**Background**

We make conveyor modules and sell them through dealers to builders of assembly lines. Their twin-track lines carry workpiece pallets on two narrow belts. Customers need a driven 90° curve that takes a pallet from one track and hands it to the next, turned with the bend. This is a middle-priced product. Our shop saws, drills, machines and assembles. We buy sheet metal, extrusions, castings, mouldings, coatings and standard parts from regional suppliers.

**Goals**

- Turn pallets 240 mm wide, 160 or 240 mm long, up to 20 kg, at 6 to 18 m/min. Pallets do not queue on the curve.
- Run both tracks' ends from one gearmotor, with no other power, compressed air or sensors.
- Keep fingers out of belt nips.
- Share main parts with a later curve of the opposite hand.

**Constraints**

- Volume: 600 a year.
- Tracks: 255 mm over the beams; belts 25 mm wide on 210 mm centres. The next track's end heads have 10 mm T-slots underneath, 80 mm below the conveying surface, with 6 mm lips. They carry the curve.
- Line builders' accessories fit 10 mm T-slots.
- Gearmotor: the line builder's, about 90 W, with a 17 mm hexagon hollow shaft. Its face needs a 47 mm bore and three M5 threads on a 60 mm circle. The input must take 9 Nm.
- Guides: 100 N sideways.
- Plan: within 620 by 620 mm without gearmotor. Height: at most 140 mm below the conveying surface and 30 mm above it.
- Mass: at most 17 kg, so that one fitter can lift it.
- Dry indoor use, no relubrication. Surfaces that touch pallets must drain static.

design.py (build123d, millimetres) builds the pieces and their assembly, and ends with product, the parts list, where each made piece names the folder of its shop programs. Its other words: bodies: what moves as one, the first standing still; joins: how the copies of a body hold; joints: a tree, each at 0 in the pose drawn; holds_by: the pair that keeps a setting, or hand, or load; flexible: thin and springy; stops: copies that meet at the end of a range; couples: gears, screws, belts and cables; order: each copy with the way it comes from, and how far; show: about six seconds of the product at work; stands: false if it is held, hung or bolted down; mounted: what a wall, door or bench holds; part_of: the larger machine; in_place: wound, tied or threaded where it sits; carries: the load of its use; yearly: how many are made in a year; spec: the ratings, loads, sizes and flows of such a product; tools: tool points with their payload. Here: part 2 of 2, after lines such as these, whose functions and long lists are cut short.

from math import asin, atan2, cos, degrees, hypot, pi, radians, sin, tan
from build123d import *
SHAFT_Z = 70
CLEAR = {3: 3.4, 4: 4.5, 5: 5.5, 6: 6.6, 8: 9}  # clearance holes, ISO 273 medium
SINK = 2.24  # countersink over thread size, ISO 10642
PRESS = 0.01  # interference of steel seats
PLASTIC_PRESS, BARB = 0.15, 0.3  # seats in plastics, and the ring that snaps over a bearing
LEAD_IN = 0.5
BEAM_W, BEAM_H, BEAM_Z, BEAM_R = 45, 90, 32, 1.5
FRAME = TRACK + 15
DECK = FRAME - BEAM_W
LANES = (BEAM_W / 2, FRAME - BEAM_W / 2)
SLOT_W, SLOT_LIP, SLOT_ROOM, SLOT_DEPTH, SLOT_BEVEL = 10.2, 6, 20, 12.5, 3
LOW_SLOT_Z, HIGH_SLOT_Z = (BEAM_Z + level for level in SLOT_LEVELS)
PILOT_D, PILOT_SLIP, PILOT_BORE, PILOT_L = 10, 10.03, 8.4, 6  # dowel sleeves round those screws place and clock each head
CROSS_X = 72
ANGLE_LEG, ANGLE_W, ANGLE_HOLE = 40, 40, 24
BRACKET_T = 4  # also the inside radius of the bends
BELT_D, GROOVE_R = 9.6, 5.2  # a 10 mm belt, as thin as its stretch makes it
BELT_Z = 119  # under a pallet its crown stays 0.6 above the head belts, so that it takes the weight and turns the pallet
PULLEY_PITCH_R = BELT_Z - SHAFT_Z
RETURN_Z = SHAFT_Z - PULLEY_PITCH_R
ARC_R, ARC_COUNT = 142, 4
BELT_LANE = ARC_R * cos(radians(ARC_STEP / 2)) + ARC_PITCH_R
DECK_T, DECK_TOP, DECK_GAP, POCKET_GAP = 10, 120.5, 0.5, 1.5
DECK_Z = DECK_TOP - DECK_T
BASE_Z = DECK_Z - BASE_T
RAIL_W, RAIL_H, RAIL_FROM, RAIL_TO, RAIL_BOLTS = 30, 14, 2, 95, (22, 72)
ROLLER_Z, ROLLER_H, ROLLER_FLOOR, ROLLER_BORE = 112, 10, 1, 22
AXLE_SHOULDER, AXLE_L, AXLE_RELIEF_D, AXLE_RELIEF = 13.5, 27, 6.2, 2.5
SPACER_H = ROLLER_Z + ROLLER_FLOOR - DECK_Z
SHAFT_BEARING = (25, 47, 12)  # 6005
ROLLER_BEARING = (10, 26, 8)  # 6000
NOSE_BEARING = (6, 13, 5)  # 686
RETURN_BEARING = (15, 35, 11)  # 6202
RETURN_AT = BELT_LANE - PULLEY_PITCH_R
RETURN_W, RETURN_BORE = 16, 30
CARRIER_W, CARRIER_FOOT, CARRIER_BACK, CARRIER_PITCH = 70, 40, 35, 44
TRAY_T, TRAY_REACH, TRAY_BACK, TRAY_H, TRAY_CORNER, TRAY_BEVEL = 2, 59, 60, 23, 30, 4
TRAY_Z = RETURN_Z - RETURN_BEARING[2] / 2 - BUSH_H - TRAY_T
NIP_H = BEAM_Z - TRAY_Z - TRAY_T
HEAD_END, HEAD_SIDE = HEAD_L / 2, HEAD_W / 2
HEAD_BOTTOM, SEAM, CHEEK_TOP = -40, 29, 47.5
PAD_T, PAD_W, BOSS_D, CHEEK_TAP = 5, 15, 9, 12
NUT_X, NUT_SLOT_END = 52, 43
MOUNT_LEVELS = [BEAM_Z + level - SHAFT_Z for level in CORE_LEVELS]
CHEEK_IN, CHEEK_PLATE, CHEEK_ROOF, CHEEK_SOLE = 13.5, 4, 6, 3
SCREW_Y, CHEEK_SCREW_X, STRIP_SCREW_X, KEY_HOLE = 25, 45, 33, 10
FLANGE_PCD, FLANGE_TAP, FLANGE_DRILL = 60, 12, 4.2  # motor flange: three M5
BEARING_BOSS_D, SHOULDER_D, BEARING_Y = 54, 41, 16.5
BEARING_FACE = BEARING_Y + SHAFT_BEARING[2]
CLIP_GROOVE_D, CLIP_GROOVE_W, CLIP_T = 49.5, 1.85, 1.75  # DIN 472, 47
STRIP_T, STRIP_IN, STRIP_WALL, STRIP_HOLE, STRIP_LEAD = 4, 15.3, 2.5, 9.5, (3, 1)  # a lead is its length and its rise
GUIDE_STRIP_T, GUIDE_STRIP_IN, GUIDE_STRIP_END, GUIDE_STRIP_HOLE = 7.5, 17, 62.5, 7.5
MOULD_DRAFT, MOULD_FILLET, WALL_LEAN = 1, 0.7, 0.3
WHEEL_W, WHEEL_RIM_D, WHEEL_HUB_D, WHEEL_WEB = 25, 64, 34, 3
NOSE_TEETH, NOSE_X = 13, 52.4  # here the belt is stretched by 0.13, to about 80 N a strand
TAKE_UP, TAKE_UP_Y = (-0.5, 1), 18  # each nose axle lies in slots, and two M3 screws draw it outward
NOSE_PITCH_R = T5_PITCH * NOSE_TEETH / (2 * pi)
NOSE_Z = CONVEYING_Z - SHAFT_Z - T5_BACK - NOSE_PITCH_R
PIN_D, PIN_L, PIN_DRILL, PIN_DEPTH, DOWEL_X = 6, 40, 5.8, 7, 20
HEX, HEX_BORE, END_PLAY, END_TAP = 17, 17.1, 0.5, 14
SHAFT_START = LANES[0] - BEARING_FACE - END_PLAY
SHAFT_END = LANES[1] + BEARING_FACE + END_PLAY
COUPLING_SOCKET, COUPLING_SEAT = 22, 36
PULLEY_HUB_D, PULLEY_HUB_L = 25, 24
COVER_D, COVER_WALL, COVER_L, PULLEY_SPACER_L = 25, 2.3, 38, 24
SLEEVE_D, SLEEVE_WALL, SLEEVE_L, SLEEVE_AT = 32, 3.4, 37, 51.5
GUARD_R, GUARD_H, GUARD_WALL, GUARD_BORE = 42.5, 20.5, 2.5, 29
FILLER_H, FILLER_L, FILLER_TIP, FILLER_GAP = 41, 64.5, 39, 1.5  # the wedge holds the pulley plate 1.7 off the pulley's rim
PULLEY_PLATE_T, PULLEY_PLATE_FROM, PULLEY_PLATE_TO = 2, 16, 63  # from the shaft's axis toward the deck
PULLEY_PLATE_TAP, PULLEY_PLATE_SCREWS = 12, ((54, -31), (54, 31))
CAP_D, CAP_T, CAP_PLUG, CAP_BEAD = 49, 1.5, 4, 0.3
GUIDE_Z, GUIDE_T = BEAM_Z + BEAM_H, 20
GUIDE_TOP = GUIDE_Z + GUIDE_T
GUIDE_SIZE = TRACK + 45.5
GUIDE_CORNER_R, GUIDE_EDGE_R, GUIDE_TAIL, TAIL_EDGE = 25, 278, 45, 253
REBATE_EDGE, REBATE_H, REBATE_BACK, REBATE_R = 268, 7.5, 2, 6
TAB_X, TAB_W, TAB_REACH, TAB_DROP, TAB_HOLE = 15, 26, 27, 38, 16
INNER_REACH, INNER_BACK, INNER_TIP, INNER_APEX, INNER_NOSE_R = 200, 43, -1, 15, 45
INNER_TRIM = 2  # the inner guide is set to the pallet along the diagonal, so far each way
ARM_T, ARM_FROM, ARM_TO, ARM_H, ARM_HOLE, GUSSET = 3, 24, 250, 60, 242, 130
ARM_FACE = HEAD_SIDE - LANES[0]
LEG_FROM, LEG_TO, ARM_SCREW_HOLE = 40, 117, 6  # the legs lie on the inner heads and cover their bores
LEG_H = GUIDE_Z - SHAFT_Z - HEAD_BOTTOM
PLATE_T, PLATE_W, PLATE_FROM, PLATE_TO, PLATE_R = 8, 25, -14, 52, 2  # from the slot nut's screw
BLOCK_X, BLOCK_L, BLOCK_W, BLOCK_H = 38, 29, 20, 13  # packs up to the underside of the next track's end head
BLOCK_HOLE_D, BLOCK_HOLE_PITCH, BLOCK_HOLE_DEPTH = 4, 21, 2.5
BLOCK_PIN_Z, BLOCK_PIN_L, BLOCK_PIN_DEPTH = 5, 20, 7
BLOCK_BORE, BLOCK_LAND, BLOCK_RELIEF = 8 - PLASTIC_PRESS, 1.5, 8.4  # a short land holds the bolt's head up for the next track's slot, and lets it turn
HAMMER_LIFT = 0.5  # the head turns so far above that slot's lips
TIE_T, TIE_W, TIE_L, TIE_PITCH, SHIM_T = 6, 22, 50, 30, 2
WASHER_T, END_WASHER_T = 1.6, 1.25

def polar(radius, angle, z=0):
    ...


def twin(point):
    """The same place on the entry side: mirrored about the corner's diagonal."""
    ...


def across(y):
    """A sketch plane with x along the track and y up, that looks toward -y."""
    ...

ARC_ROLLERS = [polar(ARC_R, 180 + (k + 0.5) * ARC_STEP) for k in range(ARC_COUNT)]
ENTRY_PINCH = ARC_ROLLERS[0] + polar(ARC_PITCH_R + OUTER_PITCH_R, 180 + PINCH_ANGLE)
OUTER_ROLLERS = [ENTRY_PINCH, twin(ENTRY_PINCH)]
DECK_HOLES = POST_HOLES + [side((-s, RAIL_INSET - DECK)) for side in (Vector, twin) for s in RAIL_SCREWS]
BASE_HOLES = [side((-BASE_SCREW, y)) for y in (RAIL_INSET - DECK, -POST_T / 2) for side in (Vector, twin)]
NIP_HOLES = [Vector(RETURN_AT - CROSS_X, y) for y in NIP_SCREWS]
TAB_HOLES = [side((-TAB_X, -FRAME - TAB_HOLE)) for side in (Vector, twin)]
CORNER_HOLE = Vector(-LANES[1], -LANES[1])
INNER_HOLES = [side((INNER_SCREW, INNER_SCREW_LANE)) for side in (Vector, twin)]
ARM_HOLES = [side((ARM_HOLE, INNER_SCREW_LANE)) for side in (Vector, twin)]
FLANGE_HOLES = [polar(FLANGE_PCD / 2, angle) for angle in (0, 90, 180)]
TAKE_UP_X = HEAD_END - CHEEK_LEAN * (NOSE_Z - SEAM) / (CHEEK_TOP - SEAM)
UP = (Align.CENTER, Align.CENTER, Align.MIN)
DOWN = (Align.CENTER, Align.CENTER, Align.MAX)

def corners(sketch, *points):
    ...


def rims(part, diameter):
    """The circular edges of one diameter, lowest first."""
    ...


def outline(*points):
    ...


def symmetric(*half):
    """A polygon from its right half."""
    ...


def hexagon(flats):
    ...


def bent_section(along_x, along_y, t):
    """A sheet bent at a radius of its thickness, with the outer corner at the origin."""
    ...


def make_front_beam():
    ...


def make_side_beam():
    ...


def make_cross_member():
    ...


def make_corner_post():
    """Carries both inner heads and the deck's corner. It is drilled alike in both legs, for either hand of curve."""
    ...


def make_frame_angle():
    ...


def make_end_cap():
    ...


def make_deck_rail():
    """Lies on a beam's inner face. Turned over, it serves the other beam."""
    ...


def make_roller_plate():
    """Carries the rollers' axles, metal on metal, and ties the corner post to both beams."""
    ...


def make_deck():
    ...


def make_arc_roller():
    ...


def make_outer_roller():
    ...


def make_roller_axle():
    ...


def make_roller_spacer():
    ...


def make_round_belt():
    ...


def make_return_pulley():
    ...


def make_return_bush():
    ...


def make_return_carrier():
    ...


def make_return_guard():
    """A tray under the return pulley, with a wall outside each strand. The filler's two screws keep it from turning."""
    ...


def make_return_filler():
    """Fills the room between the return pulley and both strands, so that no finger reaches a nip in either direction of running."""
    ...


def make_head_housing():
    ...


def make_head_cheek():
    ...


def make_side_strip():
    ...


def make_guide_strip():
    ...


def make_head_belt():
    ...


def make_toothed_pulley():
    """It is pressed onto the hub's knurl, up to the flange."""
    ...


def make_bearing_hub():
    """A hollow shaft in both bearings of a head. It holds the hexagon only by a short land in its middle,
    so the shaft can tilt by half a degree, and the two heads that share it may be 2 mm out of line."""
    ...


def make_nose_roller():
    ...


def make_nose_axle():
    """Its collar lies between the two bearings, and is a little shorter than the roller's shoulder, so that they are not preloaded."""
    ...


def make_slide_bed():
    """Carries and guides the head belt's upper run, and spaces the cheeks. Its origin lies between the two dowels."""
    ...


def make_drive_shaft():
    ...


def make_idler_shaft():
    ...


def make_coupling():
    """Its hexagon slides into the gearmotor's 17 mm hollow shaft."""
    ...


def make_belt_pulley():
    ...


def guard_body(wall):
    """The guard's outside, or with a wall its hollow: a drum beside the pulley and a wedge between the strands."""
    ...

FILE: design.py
def make_pulley_guard():
    outside, hollow = guard_body(0), guard_body(GUARD_WALL)
    with BuildPart() as guard:
        add(outside)
        add(hollow, mode=Mode.SUBTRACT)
        with GridLocations(FLANGE_PCD, 0, 2, 1):
            Cone(BOSS_D / 2, BOSS_D / 2 + 0.5, GUARD_H - GUARD_WALL, align=UP)
            with Locations((0, 0, GUARD_H - GUARD_WALL)):
                Cone(BOSS_D / 2, BOSS_D / 2 + 2, 2, align=DOWN)
            Cone(CLEAR[5] / 2, CLEAR[5] / 2 + WALL_LEAN, GUARD_H, align=UP, mode=Mode.SUBTRACT)
        with Locations((0, 0, GUARD_H)):
            Hole(GUARD_BORE / 2)
            with GridLocations(FLANGE_PCD, 0, 2, 1):
                CounterSinkHole(CLEAR[5] / 2, SINK * 5 / 2, GUARD_WALL, 90)
        for x, y in PULLEY_PLATE_SCREWS:  # bosses that hang from the wedge's end wall
            with Locations((x, y, FILLER_H - 1)):
                Cone(BOSS_D / 2, BOSS_D / 2 + 0.5, PULLEY_PLATE_TAP + GUARD_WALL - 1, align=DOWN)
            with Locations((x, y, FILLER_H)):
                Hole(5 / 2, PULLEY_PLATE_TAP)
    return guard.part


def make_pulley_plate():
    """Keeps fingers out of the nips from the pulley's open side. It is screwed to the guard's wedge."""
    with BuildPart() as plate:
        with BuildSketch():
            with Locations((PULLEY_PLATE_FROM, 0)):
                RectangleRounded(PULLEY_PLATE_TO - PULLEY_PLATE_FROM, 2 * PULLEY_PITCH_R, PLATE_R, align=(Align.MIN, Align.CENTER))
            with Locations(*PULLEY_PLATE_SCREWS):
                Circle(CLEAR[5] / 2, mode=Mode.SUBTRACT)
        extrude(amount=PULLEY_PLATE_T)
    return plate.part


def ring(bore, outside, length):
    with BuildPart() as tube:
        with BuildSketch():
            Circle(outside / 2)
            Circle(bore / 2, mode=Mode.SUBTRACT)
        extrude(amount=length)
    return tube.part


def make_shaft_cover():
    return ring(COVER_D - 2 * COVER_WALL, COVER_D, COVER_L)


def make_pulley_spacer():
    return ring(COVER_D - 2 * COVER_WALL, COVER_D, PULLEY_SPACER_L)


def make_cover_sleeve():
    return ring(SLEEVE_D - 2 * SLEEVE_WALL, SLEEVE_D, SLEEVE_L)


def make_bore_cap():
    plug = SHAFT_BEARING[1] + PLASTIC_PRESS
    with BuildPart() as cap:
        Cylinder(CAP_D / 2, CAP_T, align=UP)
        chamfer(rims(cap, CAP_D)[-1], LEAD_IN)
        Cylinder(plug / 2, CAP_PLUG, align=DOWN)
        chamfer(rims(cap, plug)[0], LEAD_IN)
        with Locations((0, 0, -CAP_PLUG / 2)):
            Torus(plug / 2 - CAP_BEAD, 2 * CAP_BEAD)
        Cone(plug / 2 - 1.8, plug / 2 - 2, CAP_PLUG, align=DOWN, mode=Mode.SUBTRACT)
        fillet(rims(cap, plug - 4), MOULD_FILLET)
    return cap.part


# Guides

def outer_guide_plan():
    with BuildSketch() as plan:
        with BuildLine():
            tail = [(0, -TAIL_EDGE), (GUIDE_TAIL, -TAIL_EDGE), (GUIDE_TAIL, -GUIDE_SIZE)]
            Polyline(*tail, (-GUIDE_SIZE, -GUIDE_SIZE), *map(twin, reversed(tail)))
            RadiusArc(tail[0], twin(tail[0]), GUIDE_EDGE_R)
        make_face()
        fillet(corners(plan, (-GUIDE_SIZE, -GUIDE_SIZE)), GUIDE_CORNER_R)
    return plan.sketch


def make_outer_guide():
    with BuildPart() as guide:
        extrude(outer_guide_plan(), GUIDE_T)
        with BuildSketch():  # the tails lap over the heads' guide strips
            with Locations((-REBATE_BACK, -REBATE_EDGE), (-REBATE_EDGE, -REBATE_BACK)):
                RectangleRounded(2 * GUIDE_TAIL, 2 * GUIDE_TAIL, REBATE_R, align=Align.MIN)
        extrude(amount=REBATE_H, mode=Mode.SUBTRACT)
        with Locations(*TAB_HOLES, CORNER_HOLE):
            Hole(CLEAR[8] / 2)
    return guide.part


def make_guide_tab():
    with BuildPart() as tab:
        extrude(bent_section(TAB_REACH, TAB_DROP, BRACKET_T), TAB_W / 2, both=True)
        with BuildSketch(Plane.YZ):
            SlotOverall(2 * TAB_DROP, TAB_W)
            with Locations((GUIDE_Z - HIGH_SLOT_Z, 0)):
                Circle(CLEAR[8] / 2, mode=Mode.SUBTRACT)
        extrude(amount=TAB_REACH, mode=Mode.INTERSECT)
        with Locations(Location((TAB_HOLE, 0, 0), (90, 0, 0))):
            Hole(CLEAR[8] / 2)
    return tab.part


def inner_guide_plan():
    with BuildSketch() as plan:
        add(outline((INNER_APEX, INNER_APEX), (INNER_REACH, INNER_TIP), (INNER_REACH, INNER_BACK), (INNER_BACK, INNER_REACH), (INNER_TIP, INNER_REACH)))
        fillet(corners(plan, (INNER_APEX, INNER_APEX)), INNER_NOSE_R)
    return plan.sketch


def make_inner_guide():
    with BuildPart() as guide:
        extrude(inner_guide_plan(), GUIDE_T)
        with Locations(*INNER_HOLES):
            Hole(CLEAR[6] / 2)
    return guide.part


def bracket_top_plan():
    half = [(ARM_FROM, ARM_FACE + 2 * ARM_T), (ARM_TO, ARM_FACE + 2 * ARM_T), (ARM_TO, INNER_BACK), (GUSSET, INNER_BACK)]
    return outline(*half, *map(twin, reversed(half)))


def bracket_slots():
    with BuildSketch() as slots:
        with Locations(*INNER_HOLES):
            SlotCenterToCenter(2 * INNER_TRIM - (CLEAR[6] - 6), CLEAR[6], rotation=45)
    return slots.sketch


def make_guide_bracket():
    """Its top face is z = 0; x and y are the track's. Each flange is screwed to the three flange holes of an inner head."""
    with BuildPart() as bracket:
        flange = Plane((ARM_TO, ARM_FACE, 0), x_dir=(0, 1, 0), z_dir=(-1, 0, 0)) * bent_section(3 * ARM_T, ARM_H, ARM_T)
        extrude(flange, ARM_TO - ARM_FROM)
        with BuildSketch(across(ARM_FACE)):
            add(outline((LEG_FROM, -ARM_H), (LEG_FROM, -LEG_H), (LEG_TO, -LEG_H), (LEG_TO, -ARM_H)))
        extrude(amount=-ARM_T)
        with Locations(across(ARM_FACE)), Locations((HEAD_END, SHAFT_Z - GUIDE_Z)), Locations(*FLANGE_HOLES):
            Hole(ARM_SCREW_HOLE / 2, ARM_T)
        mirror(about=Plane((0, 0, 0), z_dir=(1, -1, 0)))
        extrude(bracket_top_plan(), -ARM_T)
        extrude(bracket_slots(), -ARM_T, mode=Mode.SUBTRACT)
        with Locations(*ARM_HOLES):
            Hole(CLEAR[6] / 2, ARM_T)
    return bracket.part


# Track connectors

def joining_plate_plan():
    with BuildSketch() as plan:
        with Locations((PLATE_FROM, 0)):
            RectangleRounded(PLATE_TO - PLATE_FROM, PLATE_W, PLATE_R, align=(Align.MIN, Align.CENTER))
        with Locations((0, 0), (BLOCK_X, 0)):
            Circle(CLEAR[8] / 2, mode=Mode.SUBTRACT)
    return plan.sketch


def make_joining_plate():
    with BuildPart() as plate:
        extrude(joining_plate_plan(), PLATE_T)
    return plate.part


def make_tie_plate():
    with BuildPart() as plate:
        with BuildSketch():
            RectangleRounded(TIE_L, TIE_W, PLATE_R)
            with GridLocations(TIE_PITCH, 0, 2, 1):
                Circle(CLEAR[8] / 2, mode=Mode.SUBTRACT)
        extrude(amount=TIE_T)
    return plate.part


def make_connector_block():
    with BuildPart() as block:
        Box(BLOCK_L, BLOCK_W, BLOCK_H, align=UP)
        with Locations((0, 0, BLOCK_H)):
            CounterBoreHole(BLOCK_BORE / 2, BLOCK_RELIEF / 2, BLOCK_H - BLOCK_LAND)
        with Locations((0, 0, BLOCK_H)), GridLocations(BLOCK_HOLE_PITCH, 0, 2, 1):
            Hole(BLOCK_HOLE_D / 2, BLOCK_HOLE_DEPTH)
        with Locations(Location((-BLOCK_L / 2, 0, BLOCK_PIN_Z), (0, -90, 0))):
            Hole((PIN_D - 0.1) / 2, BLOCK_PIN_DEPTH)
    return block.part


# Standard parts

def cap_screw(d, length):
    """ISO 4762."""
    head, key = {5: (8.5, 4), 8: (13, 6)}[d]
    with BuildPart() as screw:
        Cylinder(head / 2, d, align=UP)
        Cylinder(d / 2, length, align=DOWN)
        chamfer([rims(screw, head)[-1], rims(screw, d)[0]], 0.6)
        extrude(Plane.XY.offset(d) * hexagon(key), -0.55 * d, mode=Mode.SUBTRACT)
    return screw.part


def button_screw(d, length, flange=None):
    """ISO 7380-1, or with a flange's diameter ISO 7380-2."""
    head, height, key = {6: (10.5, 3.3, 4), 8: (14, 4.4, 5)}[d]
    with BuildPart() as screw:
        with BuildSketch(Plane.XZ):
            with BuildLine():
                side = Polyline((0.62 * key, height), (0, height), (0, 0), (head / 2, 0), (head / 2, 0.15 * height))
                RadiusArc(side @ 0, side @ 1, 0.7 * d)
            make_face()
        revolve()
        if flange:
            Cylinder(flange / 2, 0.19 * d, align=UP)
        Cylinder(d / 2, length, align=DOWN)
        chamfer(rims(screw, d)[0], 0.6)
        extrude(Plane.XY.offset(height) * hexagon(key), -0.6 * height, mode=Mode.SUBTRACT)
    return screw.part


def sunk_screw(d, length):
    """ISO 10642."""
    with BuildPart() as screw:
        Cylinder(d / 2, length, align=DOWN)
        chamfer(rims(screw, d)[0], d / 10)
        Cone(d / 2, SINK * d / 2, (SINK - 1) * d / 2, align=DOWN)
        extrude(hexagon({3: 2, 4: 2.5, 5: 3, 8: 5}[d]), -0.44 * d, mode=Mode.SUBTRACT)
    return screw.part


def lock_nut(d):
    """ISO 7040."""
    flats, height, collar = {6: (10, 5.2, 1.8), 8: (13, 6.8, 2.4)}[d]
    with BuildPart() as nut:
        extrude(hexagon(flats), height)
        with Locations((0, 0, height)):
            Cone(0.47 * flats, 0.4 * flats, collar, align=UP)
        Hole(d / 2)
    return nut.part


def thin_nut():
    """ISO 4035, M8."""
    with BuildPart() as nut:
        extrude(hexagon(13), 4)
        Hole(8 / 2)
    return nut.part


def tee_bolt(length):
    """M8 hammer-head bolt for a 10 mm slot; its head lies along the slot, and locks by a quarter turn."""
    reach, side, height, crown = 9.5, 4.5, 5.5, 7
    with BuildPart() as bolt:
        with BuildSketch() as plan:  # two corners clear the slot's walls, and the other two stop on them
            Rectangle(2 * reach, 2 * side)
            fillet(corners(plan, (reach, side), (-reach, -side)), side)
        extrude(amount=height)
        Cone(crown + height, crown, height, align=UP, mode=Mode.INTERSECT)
        Cylinder(8 / 2, length, align=DOWN)
        chamfer(rims(bolt, 8)[0], 0.6)
        with Locations((0, 0, -length)):  # the slit takes a screwdriver, and shows how the head stands
            Box(8, 1.2, 2, align=UP, mode=Mode.SUBTRACT)
    return bolt.part


def dowel(length):
    with BuildPart() as pin:
        Cylinder((PIN_D + PRESS) / 2, length, align=UP)
        chamfer(rims(pin, PIN_D + PRESS), 0.6)
    return pin.part


def dowel_sleeve():
    with BuildPart() as sleeve:
        Cylinder((PILOT_D + PRESS) / 2, PILOT_L)
        chamfer(rims(sleeve, PILOT_D + PRESS), 0.4)
        Hole(PILOT_BORE / 2)
    return sleeve.part


def make_slot_nut():
    """M8 sliding block for a 10 mm slot; z = 0 is the profile's face."""
    with BuildPart() as nut:
        extrude(Plane.YZ * symmetric((7.5, -11), (9.5, -9), (9.5, -SLOT_LIP), (4.9, -SLOT_LIP), (4.9, -0.5)), 10, both=True)
        Hole(8 / 2)
    return nut.part


def make_circlip():
    """DIN 472, 47 x 1.75, as it sits in its groove."""
    with BuildPart() as clip:
        with BuildSketch():
            Circle(CLIP_GROOVE_D / 2)
            with Locations((0.8, 0)):
                Circle(21.2, mode=Mode.SUBTRACT)
            with Locations((22, 0)):
                Rectangle(10, 11, mode=Mode.SUBTRACT)
            with Locations(polar(21, -20), polar(21, 20)):
                Circle(3)
                Circle(1.25, mode=Mode.SUBTRACT)
        extrude(amount=CLIP_T)
    return clip.part


def bearing_rings(bore, outside, width):
    """The inner ring, and the outer ring with its seals."""
    land = bore + 0.32 * (outside - bore)
    with BuildPart() as outer:
        Cylinder(outside / 2, width, align=UP)
        chamfer(rims(outer, outside), 0.3)
        Hole(land / 2 + 0.25)
    return ring(bore, land, width), outer.part


# Places

def at(origin, z=(0, 0, 1), x=None):
    return Plane(origin, x_dir=x, z_dir=z).location


def on_both_sides(origin, z, x):
    """A place on the exit side, and its twin on the entry side."""
    return [at(origin, z, x), at(twin(origin), twin(z), twin(x))]


def lifted(points, z):
    return [Pos(point.X, point.Y, z) for point in points]


def copies(piece, places, shift=Location()):
    return [place * shift * piece for place in places]


FLIP = Rot(180, 0, 0)
# Heads: exit inner, exit outer, entry inner, entry outer; +x points away from the deck
HEADS = [Pos(HEAD_END, -lane, SHAFT_Z) for lane in LANES] + [Location((-lane, HEAD_END, SHAFT_Z), 90) for lane in LANES]
CHEEKS = [head * Rot(0, 0, turn) for head in HEADS for turn in (0, 180)]
OUTSIDE_CHEEKS, INSIDE_CHEEKS = (3, 6), (0, 5)
BORES = [cheek * at((0, 0, 0), (0, 1, 0), (0, 0, -1)) for cheek in CHEEKS]
NOSES = [head * at((x, 0, NOSE_Z), (0, 1, 0), (0, 0, 1)) * Rot(0, 0, -degrees(x / NOSE_PITCH_R)) for head in HEADS for x in (-NOSE_X, NOSE_X)]
AXLES = [head * at((x, 0, NOSE_Z), (0, 1, 0), (0, 0, 1)) for head in HEADS for x in (-NOSE_X, NOSE_X)]
TAKE_UPS = [head * at((end * TAKE_UP_X, side * TAKE_UP_Y, NOSE_Z), (end, 0, 0)) for head in HEADS for end in (-1, 1) for side in (-1, 1)]
MOUNTS = [head * at((-HEAD_END, 0, z), (1, 0, 0)) for head in HEADS for z in MOUNT_LEVELS]
SHAFTS = on_both_sides((HEAD_END, 0, SHAFT_Z), (0, -1, 0), (0, 0, 1))
SHAFT_ENDS = [shaft * Pos(0, 0, SHAFT_START) * FLIP for shaft in SHAFTS] + [SHAFTS[1] * Pos(0, 0, SHAFT_END)]
GUARDS = on_both_sides((HEAD_END, HEAD_SIDE - LANES[1], SHAFT_Z), (0, 1, 0), (-1, 0, 0))
ROLLER_SEATS = lifted(ARC_ROLLERS + OUTER_ROLLERS, ROLLER_Z + ROLLER_FLOOR)
RETURN = Pos(-RETURN_AT, -RETURN_AT, 0)
ANGLES = [Pos(-DECK, -DECK, LOW_SLOT_Z), Pos(BEAM_W / 2 - CROSS_X, -DECK, LOW_SLOT_Z), Location((-BEAM_W / 2 - CROSS_X, -DECK, LOW_SLOT_Z), 90)]
PLATES = [head * Pos(NUT_X, 0, HEAD_BOTTOM - PLATE_T) for head in HEADS]
BLOCKS = [plate * Pos(BLOCK_X, 0, PLATE_T) for plate in PLATES]
ARM_SEATS = [CHEEKS[k] * at((hole.X, HEAD_SIDE + ARM_T, hole.Y), (0, 1, 0)) for k in INSIDE_CHEEKS for hole in FLANGE_HOLES]
# Seats on slots: z out of the profile's face, x along the slot
ANGLE_SEATS = [angle * seat for angle in ANGLES for seat in on_both_sides((ANGLE_HOLE, 0, 0), (0, 1, 0), (1, 0, 0))]
CARRIER_SEATS = [at((-CROSS_X - BEAM_W / 2, side * CARRIER_PITCH / 2 - RETURN_AT, LOW_SLOT_Z), (-1, 0, 0), (0, 1, 0)) for side in (-1, 1)]
FILLER_SEATS = [RETURN * at((hole.X, hole.Y, BEAM_Z), (0, 0, -1), (0, 1, 0)) for hole in NIP_HOLES]
RAIL_SEATS = [seat for x in reversed(RAIL_BOLTS) for seat in on_both_sides((-x, -DECK, HIGH_SLOT_Z), (0, 1, 0), (1, 0, 0))]
TAB_SEATS = on_both_sides((-TAB_X, -FRAME, HIGH_SLOT_Z), (0, -1, 0), (1, 0, 0))
TIE_SEATS = [head * Pos(-NUT_X - TIE_PITCH, 0, BEAM_Z - SHAFT_Z) * FLIP for head in HEADS[1::2]]
HEAD_SEATS = [head * Pos(x, 0, HEAD_BOTTOM) * FLIP for x, heads in ((NUT_X, HEADS), (-NUT_X, HEADS[1::2])) for head in heads]
CORNER_SEAT = at((CORNER_HOLE.X, CORNER_HOLE.Y, GUIDE_Z), x=(0, 1, 0))

if __name__ == "__main__":
    slot_nut, nut_m8 = make_slot_nut(), lock_nut(8)
    washer, wide_washer = ring(8.4, 16, WASHER_T), ring(8.4, 24, SHIM_T)
    shaft_inner, shaft_outer = bearing_rings(*SHAFT_BEARING)
    roller_inner, roller_outer = bearing_rings(*ROLLER_BEARING)
    nose_inner, nose_outer = bearing_rings(*NOSE_BEARING)
    return_inner, return_outer = bearing_rings(*RETURN_BEARING)
    outside_cheeks = [CHEEKS[k] for k in OUTSIDE_CHEEKS]
    other_cheeks = [cheek for k, cheek in enumerate(CHEEKS) if k not in OUTSIDE_CHEEKS]
    nose_seats = [nose * turn * Pos(0, 0, WHEEL_W / 2 - NOSE_BEARING[2]) for nose in NOSES for turn in (Location(), FLIP)]
    return_seat = RETURN * Pos(0, 0, RETURN_Z - RETURN_BEARING[2] / 2)
    under_rollers = [place * FLIP for place in lifted(ARC_ROLLERS, BASE_Z)]
    under_arms = [place * FLIP for place in lifted(INNER_HOLES, GUIDE_Z - ARM_T)]
    covers = [shaft * Pos(0, 0, BELT_LANE - PULLEY_HUB_L / 2 - k * COVER_L) for shaft in SHAFTS for k in (1, 2)]

    def along_cheeks(cheeks, x, z):
        return [cheek * Pos(side * x, SCREW_Y, z) for cheek in cheeks for side in (-1, 1)]

    assembly = Compound(children=[
        at((-DECK, -LANES[1], BEAM_Z), (1, 0, 0), (0, 1, 0)) * make_front_beam(),  # Front beam-1
        at((-LANES[1], -FRAME, BEAM_Z), (0, 1, 0), (-1, 0, 0)) * make_side_beam(),  # Side beam-1
        at((-CROSS_X, -DECK, LOW_SLOT_Z), (0, 1, 0), (-1, 0, 0)) * make_cross_member(),  # Cross member-1
        at((-LANES[1], -FRAME, BEAM_Z), (0, -1, 0), (1, 0, 0)) * make_end_cap(),  # End cap-1
        Location((0, 0, BEAM_Z), 180) * make_corner_post(),  # Corner post-1
        at((-CROSS_X, 0, LOW_SLOT_Z), (0, 1, 0)) * sunk_screw(8, 35),  # Post screw-1
        *copies(button_screw(8, 25, flange=17.8), [at((-DECK - SLOT_LIP, -LANES[1], z), (-1, 0, 0)) for z in (LOW_SLOT_Z, HIGH_SLOT_Z)]),  # Central screw
        *copies(make_frame_angle(), ANGLES),  # Frame angle
        *copies(slot_nut, ANGLE_SEATS + CARRIER_SEATS + FILLER_SEATS + RAIL_SEATS + TAB_SEATS + TIE_SEATS + HEAD_SEATS + [CORNER_SEAT]),  # Slot nut
        *copies(button_screw(8, 16), ANGLE_SEATS + CARRIER_SEATS, Pos(0, 0, BRACKET_T)),  # Bracket screw
        *copies(make_deck_rail(), [at((0, -DECK, HIGH_SLOT_Z), (0, 0, -1), (-1, 0, 0)), at((-DECK, 0, HIGH_SLOT_Z), x=(0, -1, 0))]),  # Deck rail
        *copies(cap_screw(8, 40), RAIL_SEATS, Pos(0, 0, RAIL_W)),  # Rail screw
        Pos(0, 0, BASE_Z) * make_roller_plate(),  # Roller plate-1
        *copies(button_screw(6, 16), lifted(BASE_HOLES, DECK_Z)),  # Roller plate screw

        *copies(make_head_housing(), HEADS),  # Head housing
        *copies(dowel_sleeve(), MOUNTS),  # Head sleeve
        *copies(button_screw(8, 20), MOUNTS, Pos(0, 0, PAD_T)),  # Head screw
        *copies(make_head_cheek(), CHEEKS),  # Head cheek
        *copies(cap_screw(5, 16), along_cheeks(CHEEKS, CHEEK_SCREW_X, SEAM + CHEEK_SOLE)),  # Cheek screw
        *copies(shaft_outer, BORES, Pos(0, 0, BEARING_Y)),  # Shaft bearing outer ring
        *copies(shaft_inner, BORES, Pos(0, 0, BEARING_Y)),  # Shaft bearing inner ring
        *copies(make_bearing_hub(), BORES[::2]),  # Bearing hub
        *copies(make_circlip(), BORES, Pos(0, 0, BEARING_FACE)),  # Circlip
        BORES[OUTSIDE_CHEEKS[1]] * Pos(0, 0, HEAD_SIDE) * make_bore_cap(),  # Bore cap-1
        *copies(make_toothed_pulley(), BORES[::2]),  # Toothed pulley
        *copies(make_head_belt(), HEADS),  # Head belt
        *copies(make_nose_axle(), AXLES),  # Nose axle
        *copies(sunk_screw(3, 14), TAKE_UPS),  # Take-up screw
        *copies(make_nose_roller(), NOSES),  # Nose roller
        *copies(nose_inner, nose_seats),  # Nose bearing inner ring
        *copies(nose_outer, nose_seats),  # Nose bearing outer ring
        *copies(make_slide_bed(), HEADS, Pos(0, 0, NOSE_Z)),  # Slide bed
        *copies(dowel(PIN_L), [head * at((x, -PIN_L / 2, NOSE_Z), (0, 1, 0)) for head in HEADS for x in (-DOWEL_X, DOWEL_X)]),  # Bed dowel
        *copies(make_side_strip(), CHEEKS, Pos(0, 0, CHEEK_TOP)),  # Side strip
        *copies(make_guide_strip(), outside_cheeks, Pos(0, 0, CHEEK_TOP + STRIP_T)),  # Guide strip
        *copies(sunk_screw(4, 12), along_cheeks(other_cheeks, STRIP_SCREW_X, CHEEK_TOP + STRIP_T)),  # Strip screw
        *copies(sunk_screw(4, 20), along_cheeks(outside_cheeks, STRIP_SCREW_X, CHEEK_TOP + STRIP_T + GUIDE_STRIP_T)),  # Guide strip screw

        SHAFTS[0] * Pos(0, 0, SHAFT_START) * make_drive_shaft(),  # Drive shaft-1
        SHAFTS[1] * Pos(0, 0, SHAFT_START) * make_idler_shaft(),  # Idler shaft-1
        SHAFTS[0] * Pos(0, 0, SHAFT_END) * make_coupling(),  # Coupling-1
        SHAFTS[0] * Pos(0, 0, SHAFT_END + COUPLING_SEAT) * cap_screw(5, 25),  # Coupling screw-1
        *copies(ring(6.4, 25, END_WASHER_T), SHAFT_ENDS),  # End washer
        *copies(button_screw(6, 12), SHAFT_ENDS, Pos(0, 0, END_WASHER_T)),  # End screw
        *copies(make_belt_pulley(), SHAFTS, Pos(0, 0, BELT_LANE)),  # Belt pulley
        *copies(make_shaft_cover(), covers),  # Shaft cover
        *copies(make_cover_sleeve(), SHAFTS, Pos(0, 0, SLEEVE_AT)),  # Cover sleeve
        *copies(make_pulley_spacer(), SHAFTS, Pos(0, 0, BELT_LANE + (PULLEY_HUB_L + END_PLAY) / 2)),  # Pulley spacer
        *copies(make_pulley_guard(), GUARDS),  # Pulley guard
        *copies(sunk_screw(5, 30), [guard * Pos(side * FLANGE_PCD / 2, 0, GUARD_H) for guard in GUARDS for side in (-1, 1)]),  # Guard screw
        *copies(make_pulley_plate(), GUARDS, Pos(0, 0, FILLER_H)),  # Pulley plate
        *copies(cap_screw(5, 12), [guard * Pos(x, y, FILLER_H + PULLEY_PLATE_T) for guard in GUARDS for x, y in PULLEY_PLATE_SCREWS]),  # Pulley plate screw

        Pos(0, 0, DECK_TOP) * make_deck(),  # Deck-1
        *copies(sunk_screw(5, 25), lifted(DECK_HOLES, DECK_TOP)),  # Deck screw
        *copies(make_arc_roller(), lifted(ARC_ROLLERS, ROLLER_Z)),  # Arc roller
        *copies(make_outer_roller(), lifted(OUTER_ROLLERS, ROLLER_Z)),  # Outer roller
        *copies(roller_inner, ROLLER_SEATS),  # Roller bearing inner ring
        *copies(roller_outer, ROLLER_SEATS),  # Roller bearing outer ring
        *copies(make_roller_spacer(), ROLLER_SEATS, Pos(0, 0, -SPACER_H)),  # Roller spacer
        *copies(make_roller_axle(), ROLLER_SEATS, Pos(0, 0, ROLLER_BEARING[2])),  # Roller axle
        *copies(washer, under_rollers),  # Axle washer
        *copies(nut_m8, under_rollers, Pos(0, 0, WASHER_T)),  # Axle nut
        Location() * make_round_belt(),  # Round belt-1

        at((-CROSS_X - BEAM_W / 2, -RETURN_AT, BEAM_Z), (0, 1, 0), (-1, 0, 0)) * make_return_carrier(),  # Return carrier-1
        RETURN * Pos(0, 0, RETURN_Z + RETURN_W / 2) * FLIP * make_return_pulley(),  # Return pulley-1
        return_seat * return_inner,  # Return bearing inner ring-1
        return_seat * return_outer,  # Return bearing outer ring-1
        *copies(make_return_bush(), [RETURN * Pos(0, 0, TRAY_Z + TRAY_T), RETURN * Pos(0, 0, BEAM_Z) * FLIP]),  # Return bush
        RETURN * Pos(0, 0, TRAY_Z) * make_return_guard(),  # Return guard-1
        RETURN * Pos(0, 0, TRAY_Z + TRAY_T) * make_return_filler(),  # Return filler-1
        *copies(button_screw(8, 35), FILLER_SEATS, Pos(0, 0, NIP_H + TRAY_T)),  # Filler screw
        RETURN * Pos(0, 0, TRAY_Z) * FLIP * cap_screw(8, 40),  # Return screw-1
        RETURN * Pos(0, 0, BEAM_Z + BRACKET_T) * nut_m8,  # Return nut-1

        Pos(0, 0, GUIDE_Z) * make_outer_guide(),  # Outer guide-1
        *copies(make_guide_tab(), [at((-TAB_X, -FRAME, GUIDE_Z), (1, 0, 0), (0, -1, 0)), at((-FRAME, -TAB_X, GUIDE_Z), (0, -1, 0), (-1, 0, 0))]),  # Guide tab
        *copies(cap_screw(8, 16), TAB_SEATS, Pos(0, 0, BRACKET_T)),  # Tab screw
        *copies(button_screw(8, 35, flange=17.8), lifted(TAB_HOLES, GUIDE_TOP)),  # Guide screw
        *copies(nut_m8, [place * Rot(0, 0, turn) for place, turn in zip(lifted(TAB_HOLES, GUIDE_Z - BRACKET_T), (0, 90))], FLIP),  # Guide nut
        CORNER_SEAT * Pos(0, 0, GUIDE_T) * button_screw(8, 30, flange=17.8),  # Corner screw-1
        Pos(0, 0, GUIDE_Z) * make_inner_guide(),  # Inner guide-1
        Pos(0, 0, GUIDE_Z) * make_guide_bracket(),  # Guide bracket-1
        *copies(cap_screw(5, 12), ARM_SEATS),  # Guide bracket screw
        *copies(button_screw(6, 35, flange=13.6), lifted(INNER_HOLES, GUIDE_TOP)),  # Inner guide top screw
        *copies(ring(6.4, 12, WASHER_T), under_arms),  # Inner guide washer
        *copies(lock_nut(6), under_arms, Pos(0, 0, WASHER_T)),  # Inner guide nut

        *copies(make_joining_plate(), PLATES),  # Joining plate
        *copies(make_tie_plate(), HEADS[1::2], Pos(-NUT_X - TIE_PITCH / 2, 0, HEAD_BOTTOM - TIE_T)),  # Tie plate
        *copies(wide_washer, TIE_SEATS),  # Tie washer
        *copies(cap_screw(8, 20), PLATES, FLIP),  # Plate screw
        *copies(button_screw(8, 16), HEAD_SEATS[4:], Pos(0, 0, TIE_T)),  # Head tie screw
        *copies(button_screw(8, 20), TIE_SEATS, Pos(0, 0, SHIM_T + TIE_T)),  # Beam tie screw
        *copies(make_connector_block(), BLOCKS),  # Connector block
        *copies(dowel(BLOCK_PIN_L), BLOCKS, at((BLOCK_PIN_DEPTH - BLOCK_L / 2, 0, BLOCK_PIN_Z), (-1, 0, 0))),  # Connector pin
        *copies(tee_bolt(35), BLOCKS, Pos(0, 0, BLOCK_H + SLOT_LIP + HAMMER_LIFT)),  # Connector screw
        *copies(thin_nut(), BLOCKS, Pos(0, 0, -PLATE_T) * FLIP),  # Connector nut
    ])


# The product

def named(piece, *numbers):
    return [f"{piece}-{number}" for number in numbers]


def first(piece, count):
    return named(piece, *range(1, count + 1))


def rings(bearing, *numbers):
    return named(f"{bearing} bearing inner ring", *numbers) + named(f"{bearing} bearing outer ring", *numbers)


def made(material, finish, *names):
    return {name: {"folder": name.lower().replace(" ", "_"), "material": material, "finish": finish} for name in names}


def thread(male, d, start, end):
    return [{"male": male, "d": d, "pitch": {6: 1, 8: 1.25}[d], "from": start, "to": end}]


def flanged_screw(d, length, locking=""):
    return {"bought": f"flanged button head screw M{d}x{length}, ISO 7380-2{locking}", "material": "steel", "finish": "zinc steel", "threads": thread(True, d, [0, 0, 0], [0, 0, -length])}


def put(names, way=None, travel=60):
    step = {"put": [names] if isinstance(names, str) else names}
    return step | {"from": list(way), "travel": travel} if way is not None else step


def aside(name, steps, way, travel=60):
    """A group that is built aside and then put in."""
    return [{"group": name, "steps": steps}, put("@" + name, way, travel)]


X, Y, Z = Vector(1, 0, 0), Vector(0, 1, 0), Vector(0, 0, 1)


def bearing_steps(n, out):
    return [put(rings("Shaft", n), out), put(f"Circlip-{n}", out)]


def nose_steps(n, way):
    """Both bearings are pressed in by their outer rings, with the axle's collar caught between them."""
    return [put(f"Nose roller-{n}"), put(rings("Nose", 2 * n - 1), way), put(f"Nose axle-{n}", -way), put(rings("Nose", 2 * n), -way)]


def cartridge_steps(head):
    """One head's belt drive, stacked on its first cheek, closed with the second, and tensioned."""
    a, b, (way, along) = 2 * head - 1, 2 * head, (Y, X) if head <= 2 else (-X, Y)
    return [put(f"Head cheek-{a}"), *bearing_steps(a, way), put(named("Bed dowel", a, b), -way),
            *aside(f"wheel {head}", [put(f"Bearing hub-{head}"), put(f"Toothed pulley-{head}", -way)], -way),
            *aside(f"nose {a}", nose_steps(a, way), -way), *aside(f"nose {b}", nose_steps(b, way), -way),
            *aside(f"belt {head}", [put(f"Head belt-{head}"), {"put": [f"Slide bed-{head}"], "path": [[0, 0, -5], list(-way * 40)]}], -way),
            put(f"Head cheek-{b}", -way), *bearing_steps(b, -way),
            put(named("Take-up screw", 2 * a - 1, 2 * a), -along), put(named("Take-up screw", 2 * b - 1, 2 * b), along)]


def shaft_steps(n, shaft, inward):
    """A shaft with both cartridges, threaded on from its inner end."""
    return [*cartridge_steps(2 * n), put(f"Pulley guard-{n}", inward), put(named("Guard screw", 2 * n - 1, 2 * n), inward),
            put(shaft, inward, 300), put(f"Pulley spacer-{n}", inward, 300), put(f"Belt pulley-{n}", inward, 300),
            put(f"Pulley plate-{n}", inward), put(named("Pulley plate screw", 2 * n - 1, 2 * n), inward),
            put(f"Shaft cover-{2 * n - 1}", inward, 300), put(f"Shaft cover-{2 * n}", inward, 300), put(f"Cover sleeve-{n}", inward, 300),
            *aside(f"cartridge {2 * n - 1}", cartridge_steps(2 * n - 1), inward, 100), put(f"End washer-{n}", inward), put(f"End screw-{n}", inward)]


def roller_steps(n, roller):
    """A roller is pressed together with its axle on the bench, and goes in as one."""
    return [put(f"Roller spacer-{n}", Z), *aside(f"roller {n}", [put(roller), put(rings("Roller", n), Z), put(f"Roller axle-{n}", Z)], Z)]


def slid_in(way, *nuts):
    return [put(f"Slot nut-{n}", way, FRAME) for n in nuts]


def shaft_body(n):
    return [*[f"{piece}-{k}" for piece in ("Toothed pulley", "Bearing hub", "Shaft cover") for k in (2 * n - 1, 2 * n)],
            *named("Shaft bearing inner ring", *range(4 * n - 3, 4 * n + 1)),
            *[f"{piece}-{n}" for piece in ("Belt pulley", "Cover sleeve", "Pulley spacer", "End washer", "End screw")]]


def hinge(name, place, axis, **more):
    return {"name": name, "type": "hinge", "on": "frame", "moves": name, "at": list(place.position), "axis": list(axis), **more}


ROLLERS = first("Arc roller", ARC_COUNT) + first("Outer roller", 2)
ROLLER_JOINTS = [roller.lower().replace("-", " ") for roller in ROLLERS]
HEAD_NUMBERS, NOSE_NUMBERS = range(1, len(HEADS) + 1), range(1, len(NOSES) + 1)
BLACK = "#26282c plastic"
LOCKED = " with locking patch"  # on screws that turn with a shaft or clamp a plastic

product = {
    "name": "90 degree pallet conveyor curve, track width 240, without gearmotor",
    "yearly": 600,
    "pieces": {
        **made("aluminium 6063-T6", "anodised aluminium", "Front beam", "Side beam", "Cross member"),
        **made("aluminium 6061-T6", "aluminium", "Corner post", "Frame angle", "Nose roller"),
        **made("aluminium 5052-H32", "black anodised aluminium", "Roller plate", "Pulley plate"),
        **made("aluminium A380", "aluminium", "Head housing", "Head cheek"),

        **made("HDPE", BLACK, "Deck", "Outer guide", "Inner guide", "Slide bed", "Guide strip", "Return filler"),
        # a carbon-filled, conductive grade
        **made("PA6", BLACK, "End cap", "Side strip", "Pulley guard"),
        **made("TPE", BLACK, "Bore cap"),
        **made("PA6-GF30", BLACK, "Belt pulley"),
        **made("acetal (POM)", BLACK, "Toothed pulley", "Arc roller", "Outer roller", "Return pulley", "Connector block"),
        **made("acetal (POM)", "#f2e6a0 plastic", "Coupling"),
        **made("PVC", BLACK, "Shaft cover", "Cover sleeve", "Pulley spacer"),
        **made("free-cutting steel 11SMnPb30", "blackened steel", "Drive shaft", "Idler shaft", "Bearing hub", "Nose axle", "Roller spacer", "Return bush"),
        **made("mild steel S235", "zinc steel", "Guide tab", "Return carrier", "Joining plate", "Tie plate"),
        **made("structural steel S355", "zinc steel", "Guide bracket", "Return guard"),
        "Roller axle": {"folder": "roller_axle", "material": "free-cutting steel 11SMnPb30", "finish": "nickel",
                        "threads": thread(True, 8, [0, 0, -AXLE_SHOULDER - AXLE_RELIEF], [0, 0, -AXLE_L])},
        "Deck rail": {"folder": "deck_rail", "material": "aluminium 6061-T6", "finish": "aluminium",
                      "threads": thread(False, 8, *[[-ENTRY_PINCH.Y, DECK + ENTRY_PINCH.X, z] for z in (RAIL_H / 2, -RAIL_H / 2)])},
        "Round belt": {"bought": "antistatic polyurethane round belt 10 mm, butt-welded 7% short", "material": "TPU", "finish": "#3a3b3d rubber"},
        "Head belt": {"bought": "antistatic timing belt 25 T5/350, polyamide fabric on back and teeth", "material": "TPU", "finish": "#47474a rubber"},
        **{f"{name} bearing {part} ring": {"bought": f"BEARING {size}"} for part in ("inner", "outer")
           for name, size in (("Shaft", 6005), ("Roller", 6000), ("Nose", 686), ("Return", 6202))},
        "Shaft bearing outer ring": {"bought": "BEARING 6005", "finish": "blackened steel"},
        "Circlip": {"bought": "circlip DIN 472 47x1.75", "material": "spring steel", "finish": "blackened steel", "flexible": True},
        "Slot nut": {"bought": "T-slot nut M8, slot 10, 19 x 10.5 x 20", "material": "steel", "finish": "zinc steel", "threads": thread(False, 8, [0, 0, -0.5], [0, 0, -11])},
        "Tie washer": {"bought": "washer 8.4 x 24 x 2, ISO 7093", "material": "steel", "finish": "zinc steel"},
        "Head sleeve": {"bought": "dowel sleeve 10 m6 x 8.4 x 6", "material": "steel", "finish": "steel"},
        "Connector screw": {"bought": "hammer-head bolt M8x35, slot 10, with slit tip", "material": "steel", "finish": "zinc steel", "threads": thread(True, 8, [0, 0, -22], [0, 0, -35])},
        "End washer": {"bought": "washer 6.4 x 25 x 1.25, DIN 522", "material": "steel", "finish": "zinc steel"},
        "Guide screw": flanged_screw(8, 35), "Corner screw": flanged_screw(8, 30, LOCKED), "Inner guide top screw": flanged_screw(6, 35),
        "Central screw": flanged_screw(8, 25),
        "Bed dowel": {"bought": "ISO2338 6x40"}, "Connector pin": {"bought": "grooved pin 6x20, ISO 8745", "material": "steel", "finish": "steel"},
        "Cheek screw": {"bought": "ISO4762 M5x16", "finish": "blackened steel"},
        "Take-up screw": {"bought": "ISO10642 M3x14" + LOCKED, "finish": "zinc steel"},
        "Coupling screw": {"bought": "ISO4762 M5x25" + LOCKED, "finish": "blackened steel"},
        **{name: {"bought": size, "finish": "zinc steel"} for size, names in {
            "ISO4762 M8x16": ["Tab screw"], "ISO4762 M8x20": ["Plate screw"], "ISO4762 M5x12": ["Guide bracket screw", "Pulley plate screw"], "ISO7380 M8x35" + LOCKED: ["Filler screw"],
            "ISO4762 M8x40": ["Rail screw", "Return screw"], "ISO7380 M6x12" + LOCKED: ["End screw"], "ISO7380 M6x16": ["Roller plate screw"],
            "ISO7380 M8x16": ["Bracket screw", "Head tie screw"], "ISO7380 M8x20": ["Head screw", "Beam tie screw"],
            "ISO10642 M4x12" + LOCKED: ["Strip screw"], "ISO10642 M4x20" + LOCKED: ["Guide strip screw"], "ISO10642 M5x25" + LOCKED: ["Deck screw"],
            "ISO10642 M5x30" + LOCKED: ["Guard screw"], "ISO10642 M8x35": ["Post screw"], "ISO7040 M6": ["Inner guide nut"],
            "ISO7040 M8": ["Axle nut", "Return nut", "Guide nut"], "ISO4035 M8": ["Connector nut"], "ISO7089 M8": ["Axle washer"], "ISO7089 M6": ["Inner guide washer"],
        }.items() for name in names},
    },
    "bodies": {
        "frame": [],
        # cover and spacer lie loose on the hexagon and stop when they are touched
        "drive shaft": ["Drive shaft-1", "Coupling-1", "Coupling screw-1", *shaft_body(1)],
        "idler shaft": ["Idler shaft-1", "End washer-3", "End screw-3", *shaft_body(2)],
        **{joint: [roller, f"Roller bearing outer ring-{n}"] for n, (joint, roller) in enumerate(zip(ROLLER_JOINTS, ROLLERS), 1)},
        "return pulley": ["Return pulley-1", "Return bearing outer ring-1"],
        **{f"nose roller {n}": [f"Nose roller-{n}", *named("Nose bearing outer ring", 2 * n - 1, 2 * n)] for n in NOSE_NUMBERS},
        "inner guide": ["Inner guide-1", *[f"Inner guide {piece}-{n}" for piece in ("top screw", "washer", "nut") for n in (1, 2)]],
    },
    "joins": [
        ["End cap-1", "Side beam-1", "press"],
        ["Bore cap-1", f"Head cheek-{OUTSIDE_CHEEKS[1] + 1}", "press"],
        *[[f"Head sleeve-{n}", seat, "press"] for n, seat in enumerate(2 * ["Corner post-1"] + 2 * ["Front beam-1"] + 2 * ["Corner post-1"] + 2 * ["Side beam-1"], 1)],
        *[[f"Bearing hub-{n}", seat, "press"] for n in HEAD_NUMBERS for seat in (f"Toothed pulley-{n}", *named("Shaft bearing inner ring", 2 * n - 1, 2 * n))],
        # a transition fit in H7 holes, shut in between the cheeks
        *[[f"Bed dowel-{n}", f"Head cheek-{cheek}", "press"] for n in NOSE_NUMBERS for cheek in (n + n % 2 - 1, n + n % 2)],
        *[[f"Nose bearing outer ring-{k}", f"Nose roller-{n}", "press"] for n in NOSE_NUMBERS for k in (2 * n - 1, 2 * n)],
        *[[f"Roller bearing outer ring-{n}", roller, kind] for n, roller in enumerate(ROLLERS, 1) for kind in ("press", "snap")],
        *[[f"Roller bearing inner ring-{n}", f"Roller axle-{n}", "press"] for n in range(1, len(ROLLERS) + 1)],
        *[["Return bearing outer ring-1", "Return pulley-1", kind] for kind in ("press", "snap")],
        *[[bush, "Return bearing inner ring-1", "press"] for bush in first("Return bush", 2)],
        ["Roller axle-5", "Deck rail-2", "glue"], ["Roller axle-6", "Deck rail-1", "glue"],  # removable threadlocker
        *[[f"Cover sleeve-{n}", f"Shaft cover-{2 * n}", "glue"] for n in (1, 2)],
        *[[f"Connector {piece}-{n}", f"Connector block-{n}", "press"] for piece in ("pin", "screw") for n in HEAD_NUMBERS],
    ],
    "joints": [
        hinge("drive shaft", SHAFTS[0] * Pos(0, 0, BELT_LANE), Y),
        hinge("idler shaft", SHAFTS[1] * Pos(0, 0, BELT_LANE), X),
        *[hinge(joint, seat, Z if k < ARC_COUNT else -Z) for k, (joint, seat) in enumerate(zip(ROLLER_JOINTS, ROLLER_SEATS))],
        hinge("return pulley", RETURN * Pos(0, 0, RETURN_Z), -Z),
        *[hinge(f"nose roller {n}", nose, Y if n <= 4 else X) for n, nose in enumerate(NOSES, 1)],
        {"name": "inner guide", "type": "slide", "on": "frame", "moves": "inner guide", "at": list(INNER_HOLES[0] + Z * GUIDE_Z), "axis": list(polar(1, 45)),
         "range": [-INNER_TRIM, INNER_TRIM], "holds_by": ["Inner guide-1", "Guide bracket-1"]},
    ],
    "stops": [{"joint": "inner guide", "at": end, "between": ["Inner guide top screw-1", "Guide bracket-1"]} for end in (-INNER_TRIM, INNER_TRIM)],
    # The gearmotor is an extra: at 26 to 78 rpm on the coupling the head belts run at the line's 6 to 18 m/min. The curve has no cable, board or sensor.
    # The round belt runs 1.34 times as fast, for it lies at 1.31 times the radius of the pallet's centre, which so keeps the line's pace through the turn.
    # The head belts' fabric backs (friction 0.3, against the round belt's 0.7) are made to slide under a pallet, and let its inner side hang back.
    "couples": [
        {"follows": "idler shaft", "drive": "drive shaft", "ratio": 1, "between": ["Belt pulley-2", "Belt pulley-1"], "belt": "Round belt-1"},
        {"follows": "return pulley", "drive": "drive shaft", "ratio": 1, "between": ["Return pulley-1", "Belt pulley-1"], "belt": "Round belt-1"},
        *[{"follows": joint, "drive": "return pulley", "between": [roller, "Return pulley-1"], "belt": "Round belt-1", "crossed": k < ARC_COUNT}
          for k, (joint, roller) in enumerate(zip(ROLLER_JOINTS, ROLLERS))],
        *[{"follows": f"nose roller {n}", "drive": "drive shaft" if n <= 4 else "idler shaft",
           "between": [f"Nose roller-{n}", f"Toothed pulley-{(n + 1) // 2}"], "belt": f"Head belt-{(n + 1) // 2}"} for n in NOSE_NUMBERS],
    ],
    "order": [
        put("Front beam-1"), *slid_in(X, 1, 6, 3, 11, 13, 15, 17), put(first("Central screw", 2), -X),
        *aside("side beam", [put("Side beam-1"), *slid_in(Y, 2, 12, 14, 16, 18, 25)], Y),
        put("End cap-1", -Y), put("Frame angle-1", Z, 100), put("Bracket screw-1", Y), put("Bracket screw-2", X),
        # the plate places the rails, which are tightened to their slots afterwards
        *aside("roller plate", [put("Roller plate-1"), put(first("Deck rail", 2), -Z), put(first("Roller plate screw", 2), Z)], Z),
        put(named("Rail screw", 1, 3), Y, FRAME), put(named("Rail screw", 2, 4), X, FRAME),
        *[step for n, roller in enumerate(ROLLERS, 1) for step in roller_steps(n, roller)],
        put(first("Axle washer", ARC_COUNT), -Z, 100), put(first("Axle nut", ARC_COUNT), -Z, 100),
        *aside("cross member", [
            put("Cross member-1"), *slid_in(Y, 4, 5, 7, 8, 9, 10), put("Frame angle-2", X), put("Bracket screw-4", X),
            put("Frame angle-3", -X), put("Bracket screw-5", -X), put("Return carrier-1", -X), put(named("Bracket screw", 7, 8), -X),
            *aside("return pulley", [put("Return pulley-1"), put(rings("Return", 1), -Z), put("Return bush-1", -Z), put("Return bush-2", Z)], -Z),
            put("Return filler-1", -Z), put("Return guard-1", -Z), put(["Return screw-1", *first("Filler screw", 2)], -Z), put("Return nut-1", Z)], Y, FRAME),
        {"put": named("Bracket screw", 3, 6), "path": [[0, 18, 0], [0, 0, -80]]},
        put("Corner post-1", Y, 100), put("Post screw-1", Y), put(named("Roller plate screw", 3, 4), Z),
        put(first("Head sleeve", 4), X), put(named("Head sleeve", 5, 6, 7, 8), Y),
        put("Head housing-1", X), *aside("exit housing", [put("Head housing-2"), put("Slot nut-23", -X)], X), put("Head housing-3", Y),
        *aside("entry housing", [put("Head housing-4"), put("Slot nut-24", -Y)], Y),
        *[{"put": [f"Head screw-{n}"], "path": [list((X if n <= 4 else Y) * 30), [0, 0, 80]]} for n in range(1, 9)],
        *aside("drive shaft", [*shaft_steps(1, "Drive shaft-1", Y), put("Coupling-1", -Y), put("Coupling screw-1", -Y)], Z, 120),
        *aside("idler shaft", [*shaft_steps(2, "Idler shaft-1", X), put("End washer-3", -X), put("End screw-3", -X), put("Bore cap-1", -X)], Z, 120),
        put(first("Cheek screw", 16), Z), put(first("Side strip", 8), Z), put(first("Strip screw", 12), Z),
        put(first("Guide strip", 2), Z), put(first("Guide strip screw", 4), Z),
        put("Deck-1", Z), put(first("Deck screw", 8), Z),
        {"put": ["Round belt-1"], "in_place": "threaded"},  # threaded open, welded, then stretched onto the pulleys
        put("Guide tab-1", -Y), put("Tab screw-1", -Y), put("Guide tab-2", -X), put("Tab screw-2", -X), put("Outer guide-1", Z),
        put("Corner screw-1", Z), put("Guide nut-1", -Y), put("Guide screw-1", Z), put("Guide nut-2", -X), put("Guide screw-2", Z),
        put(named("Slot nut", 19, 20), X), put(named("Slot nut", 21, 22), Y),
        put(first("Tie washer", 2), -Z), put(first("Tie plate", 2), -Z), put(first("Head tie screw", 2) + first("Beam tie screw", 2), -Z),
        put(first("Joining plate", 4), -Z), put(first("Plate screw", 4), -Z),
        put("Guide bracket-1", polar(1, 45)), put(first("Guide bracket screw", 3), Y), put(named("Guide bracket screw", 4, 5, 6), X),
        put("Inner guide-1", Z), put(first("Inner guide top screw", 2), Z), put(first("Inner guide washer", 2), -Z), put(first("Inner guide nut", 2), -Z),
        *[step for n, way in enumerate((X, X, Y, Y), 1)
          for step in aside(f"connector {n}", [put(f"Connector block-{n}"), put(f"Connector pin-{n}", -way)], way)],
        put(first("Connector screw", 4), Z), put(first("Connector nut", 4), -Z),
    ],
    "show": [{"move": {"drive shaft": 1800}, "seconds": 6, "steady": True}],
    "tools": [{"on": "Deck-1", "at": list(polar(BELT_LANE, 225, BELT_Z + BELT_D / 2)), "payload_kg": 20}],
    "carries": [{"on": ["Deck-1"], "newtons": 200}],  # the pallet lies on the round belt and the head belts
    "stands": False,
    "mounted": first("Joining plate", 4),  # the adjoining tracks hold these; legs under the beams are an extra
    "part_of": "twin-track pallet transfer line",
    "spec": {"grams": 13600, "mates": [["Head cheek-4", "PCD 60"]],
             "loads": [{"joint": "drive shaft", "newton_metres": 9},  # the round belt slips at about this torque
                       {"on": "Inner guide-1", "newtons": 100, "way": [1, 0, 0], "at": list(INNER_HOLES[1] + Z * GUIDE_TOP)}]},
}
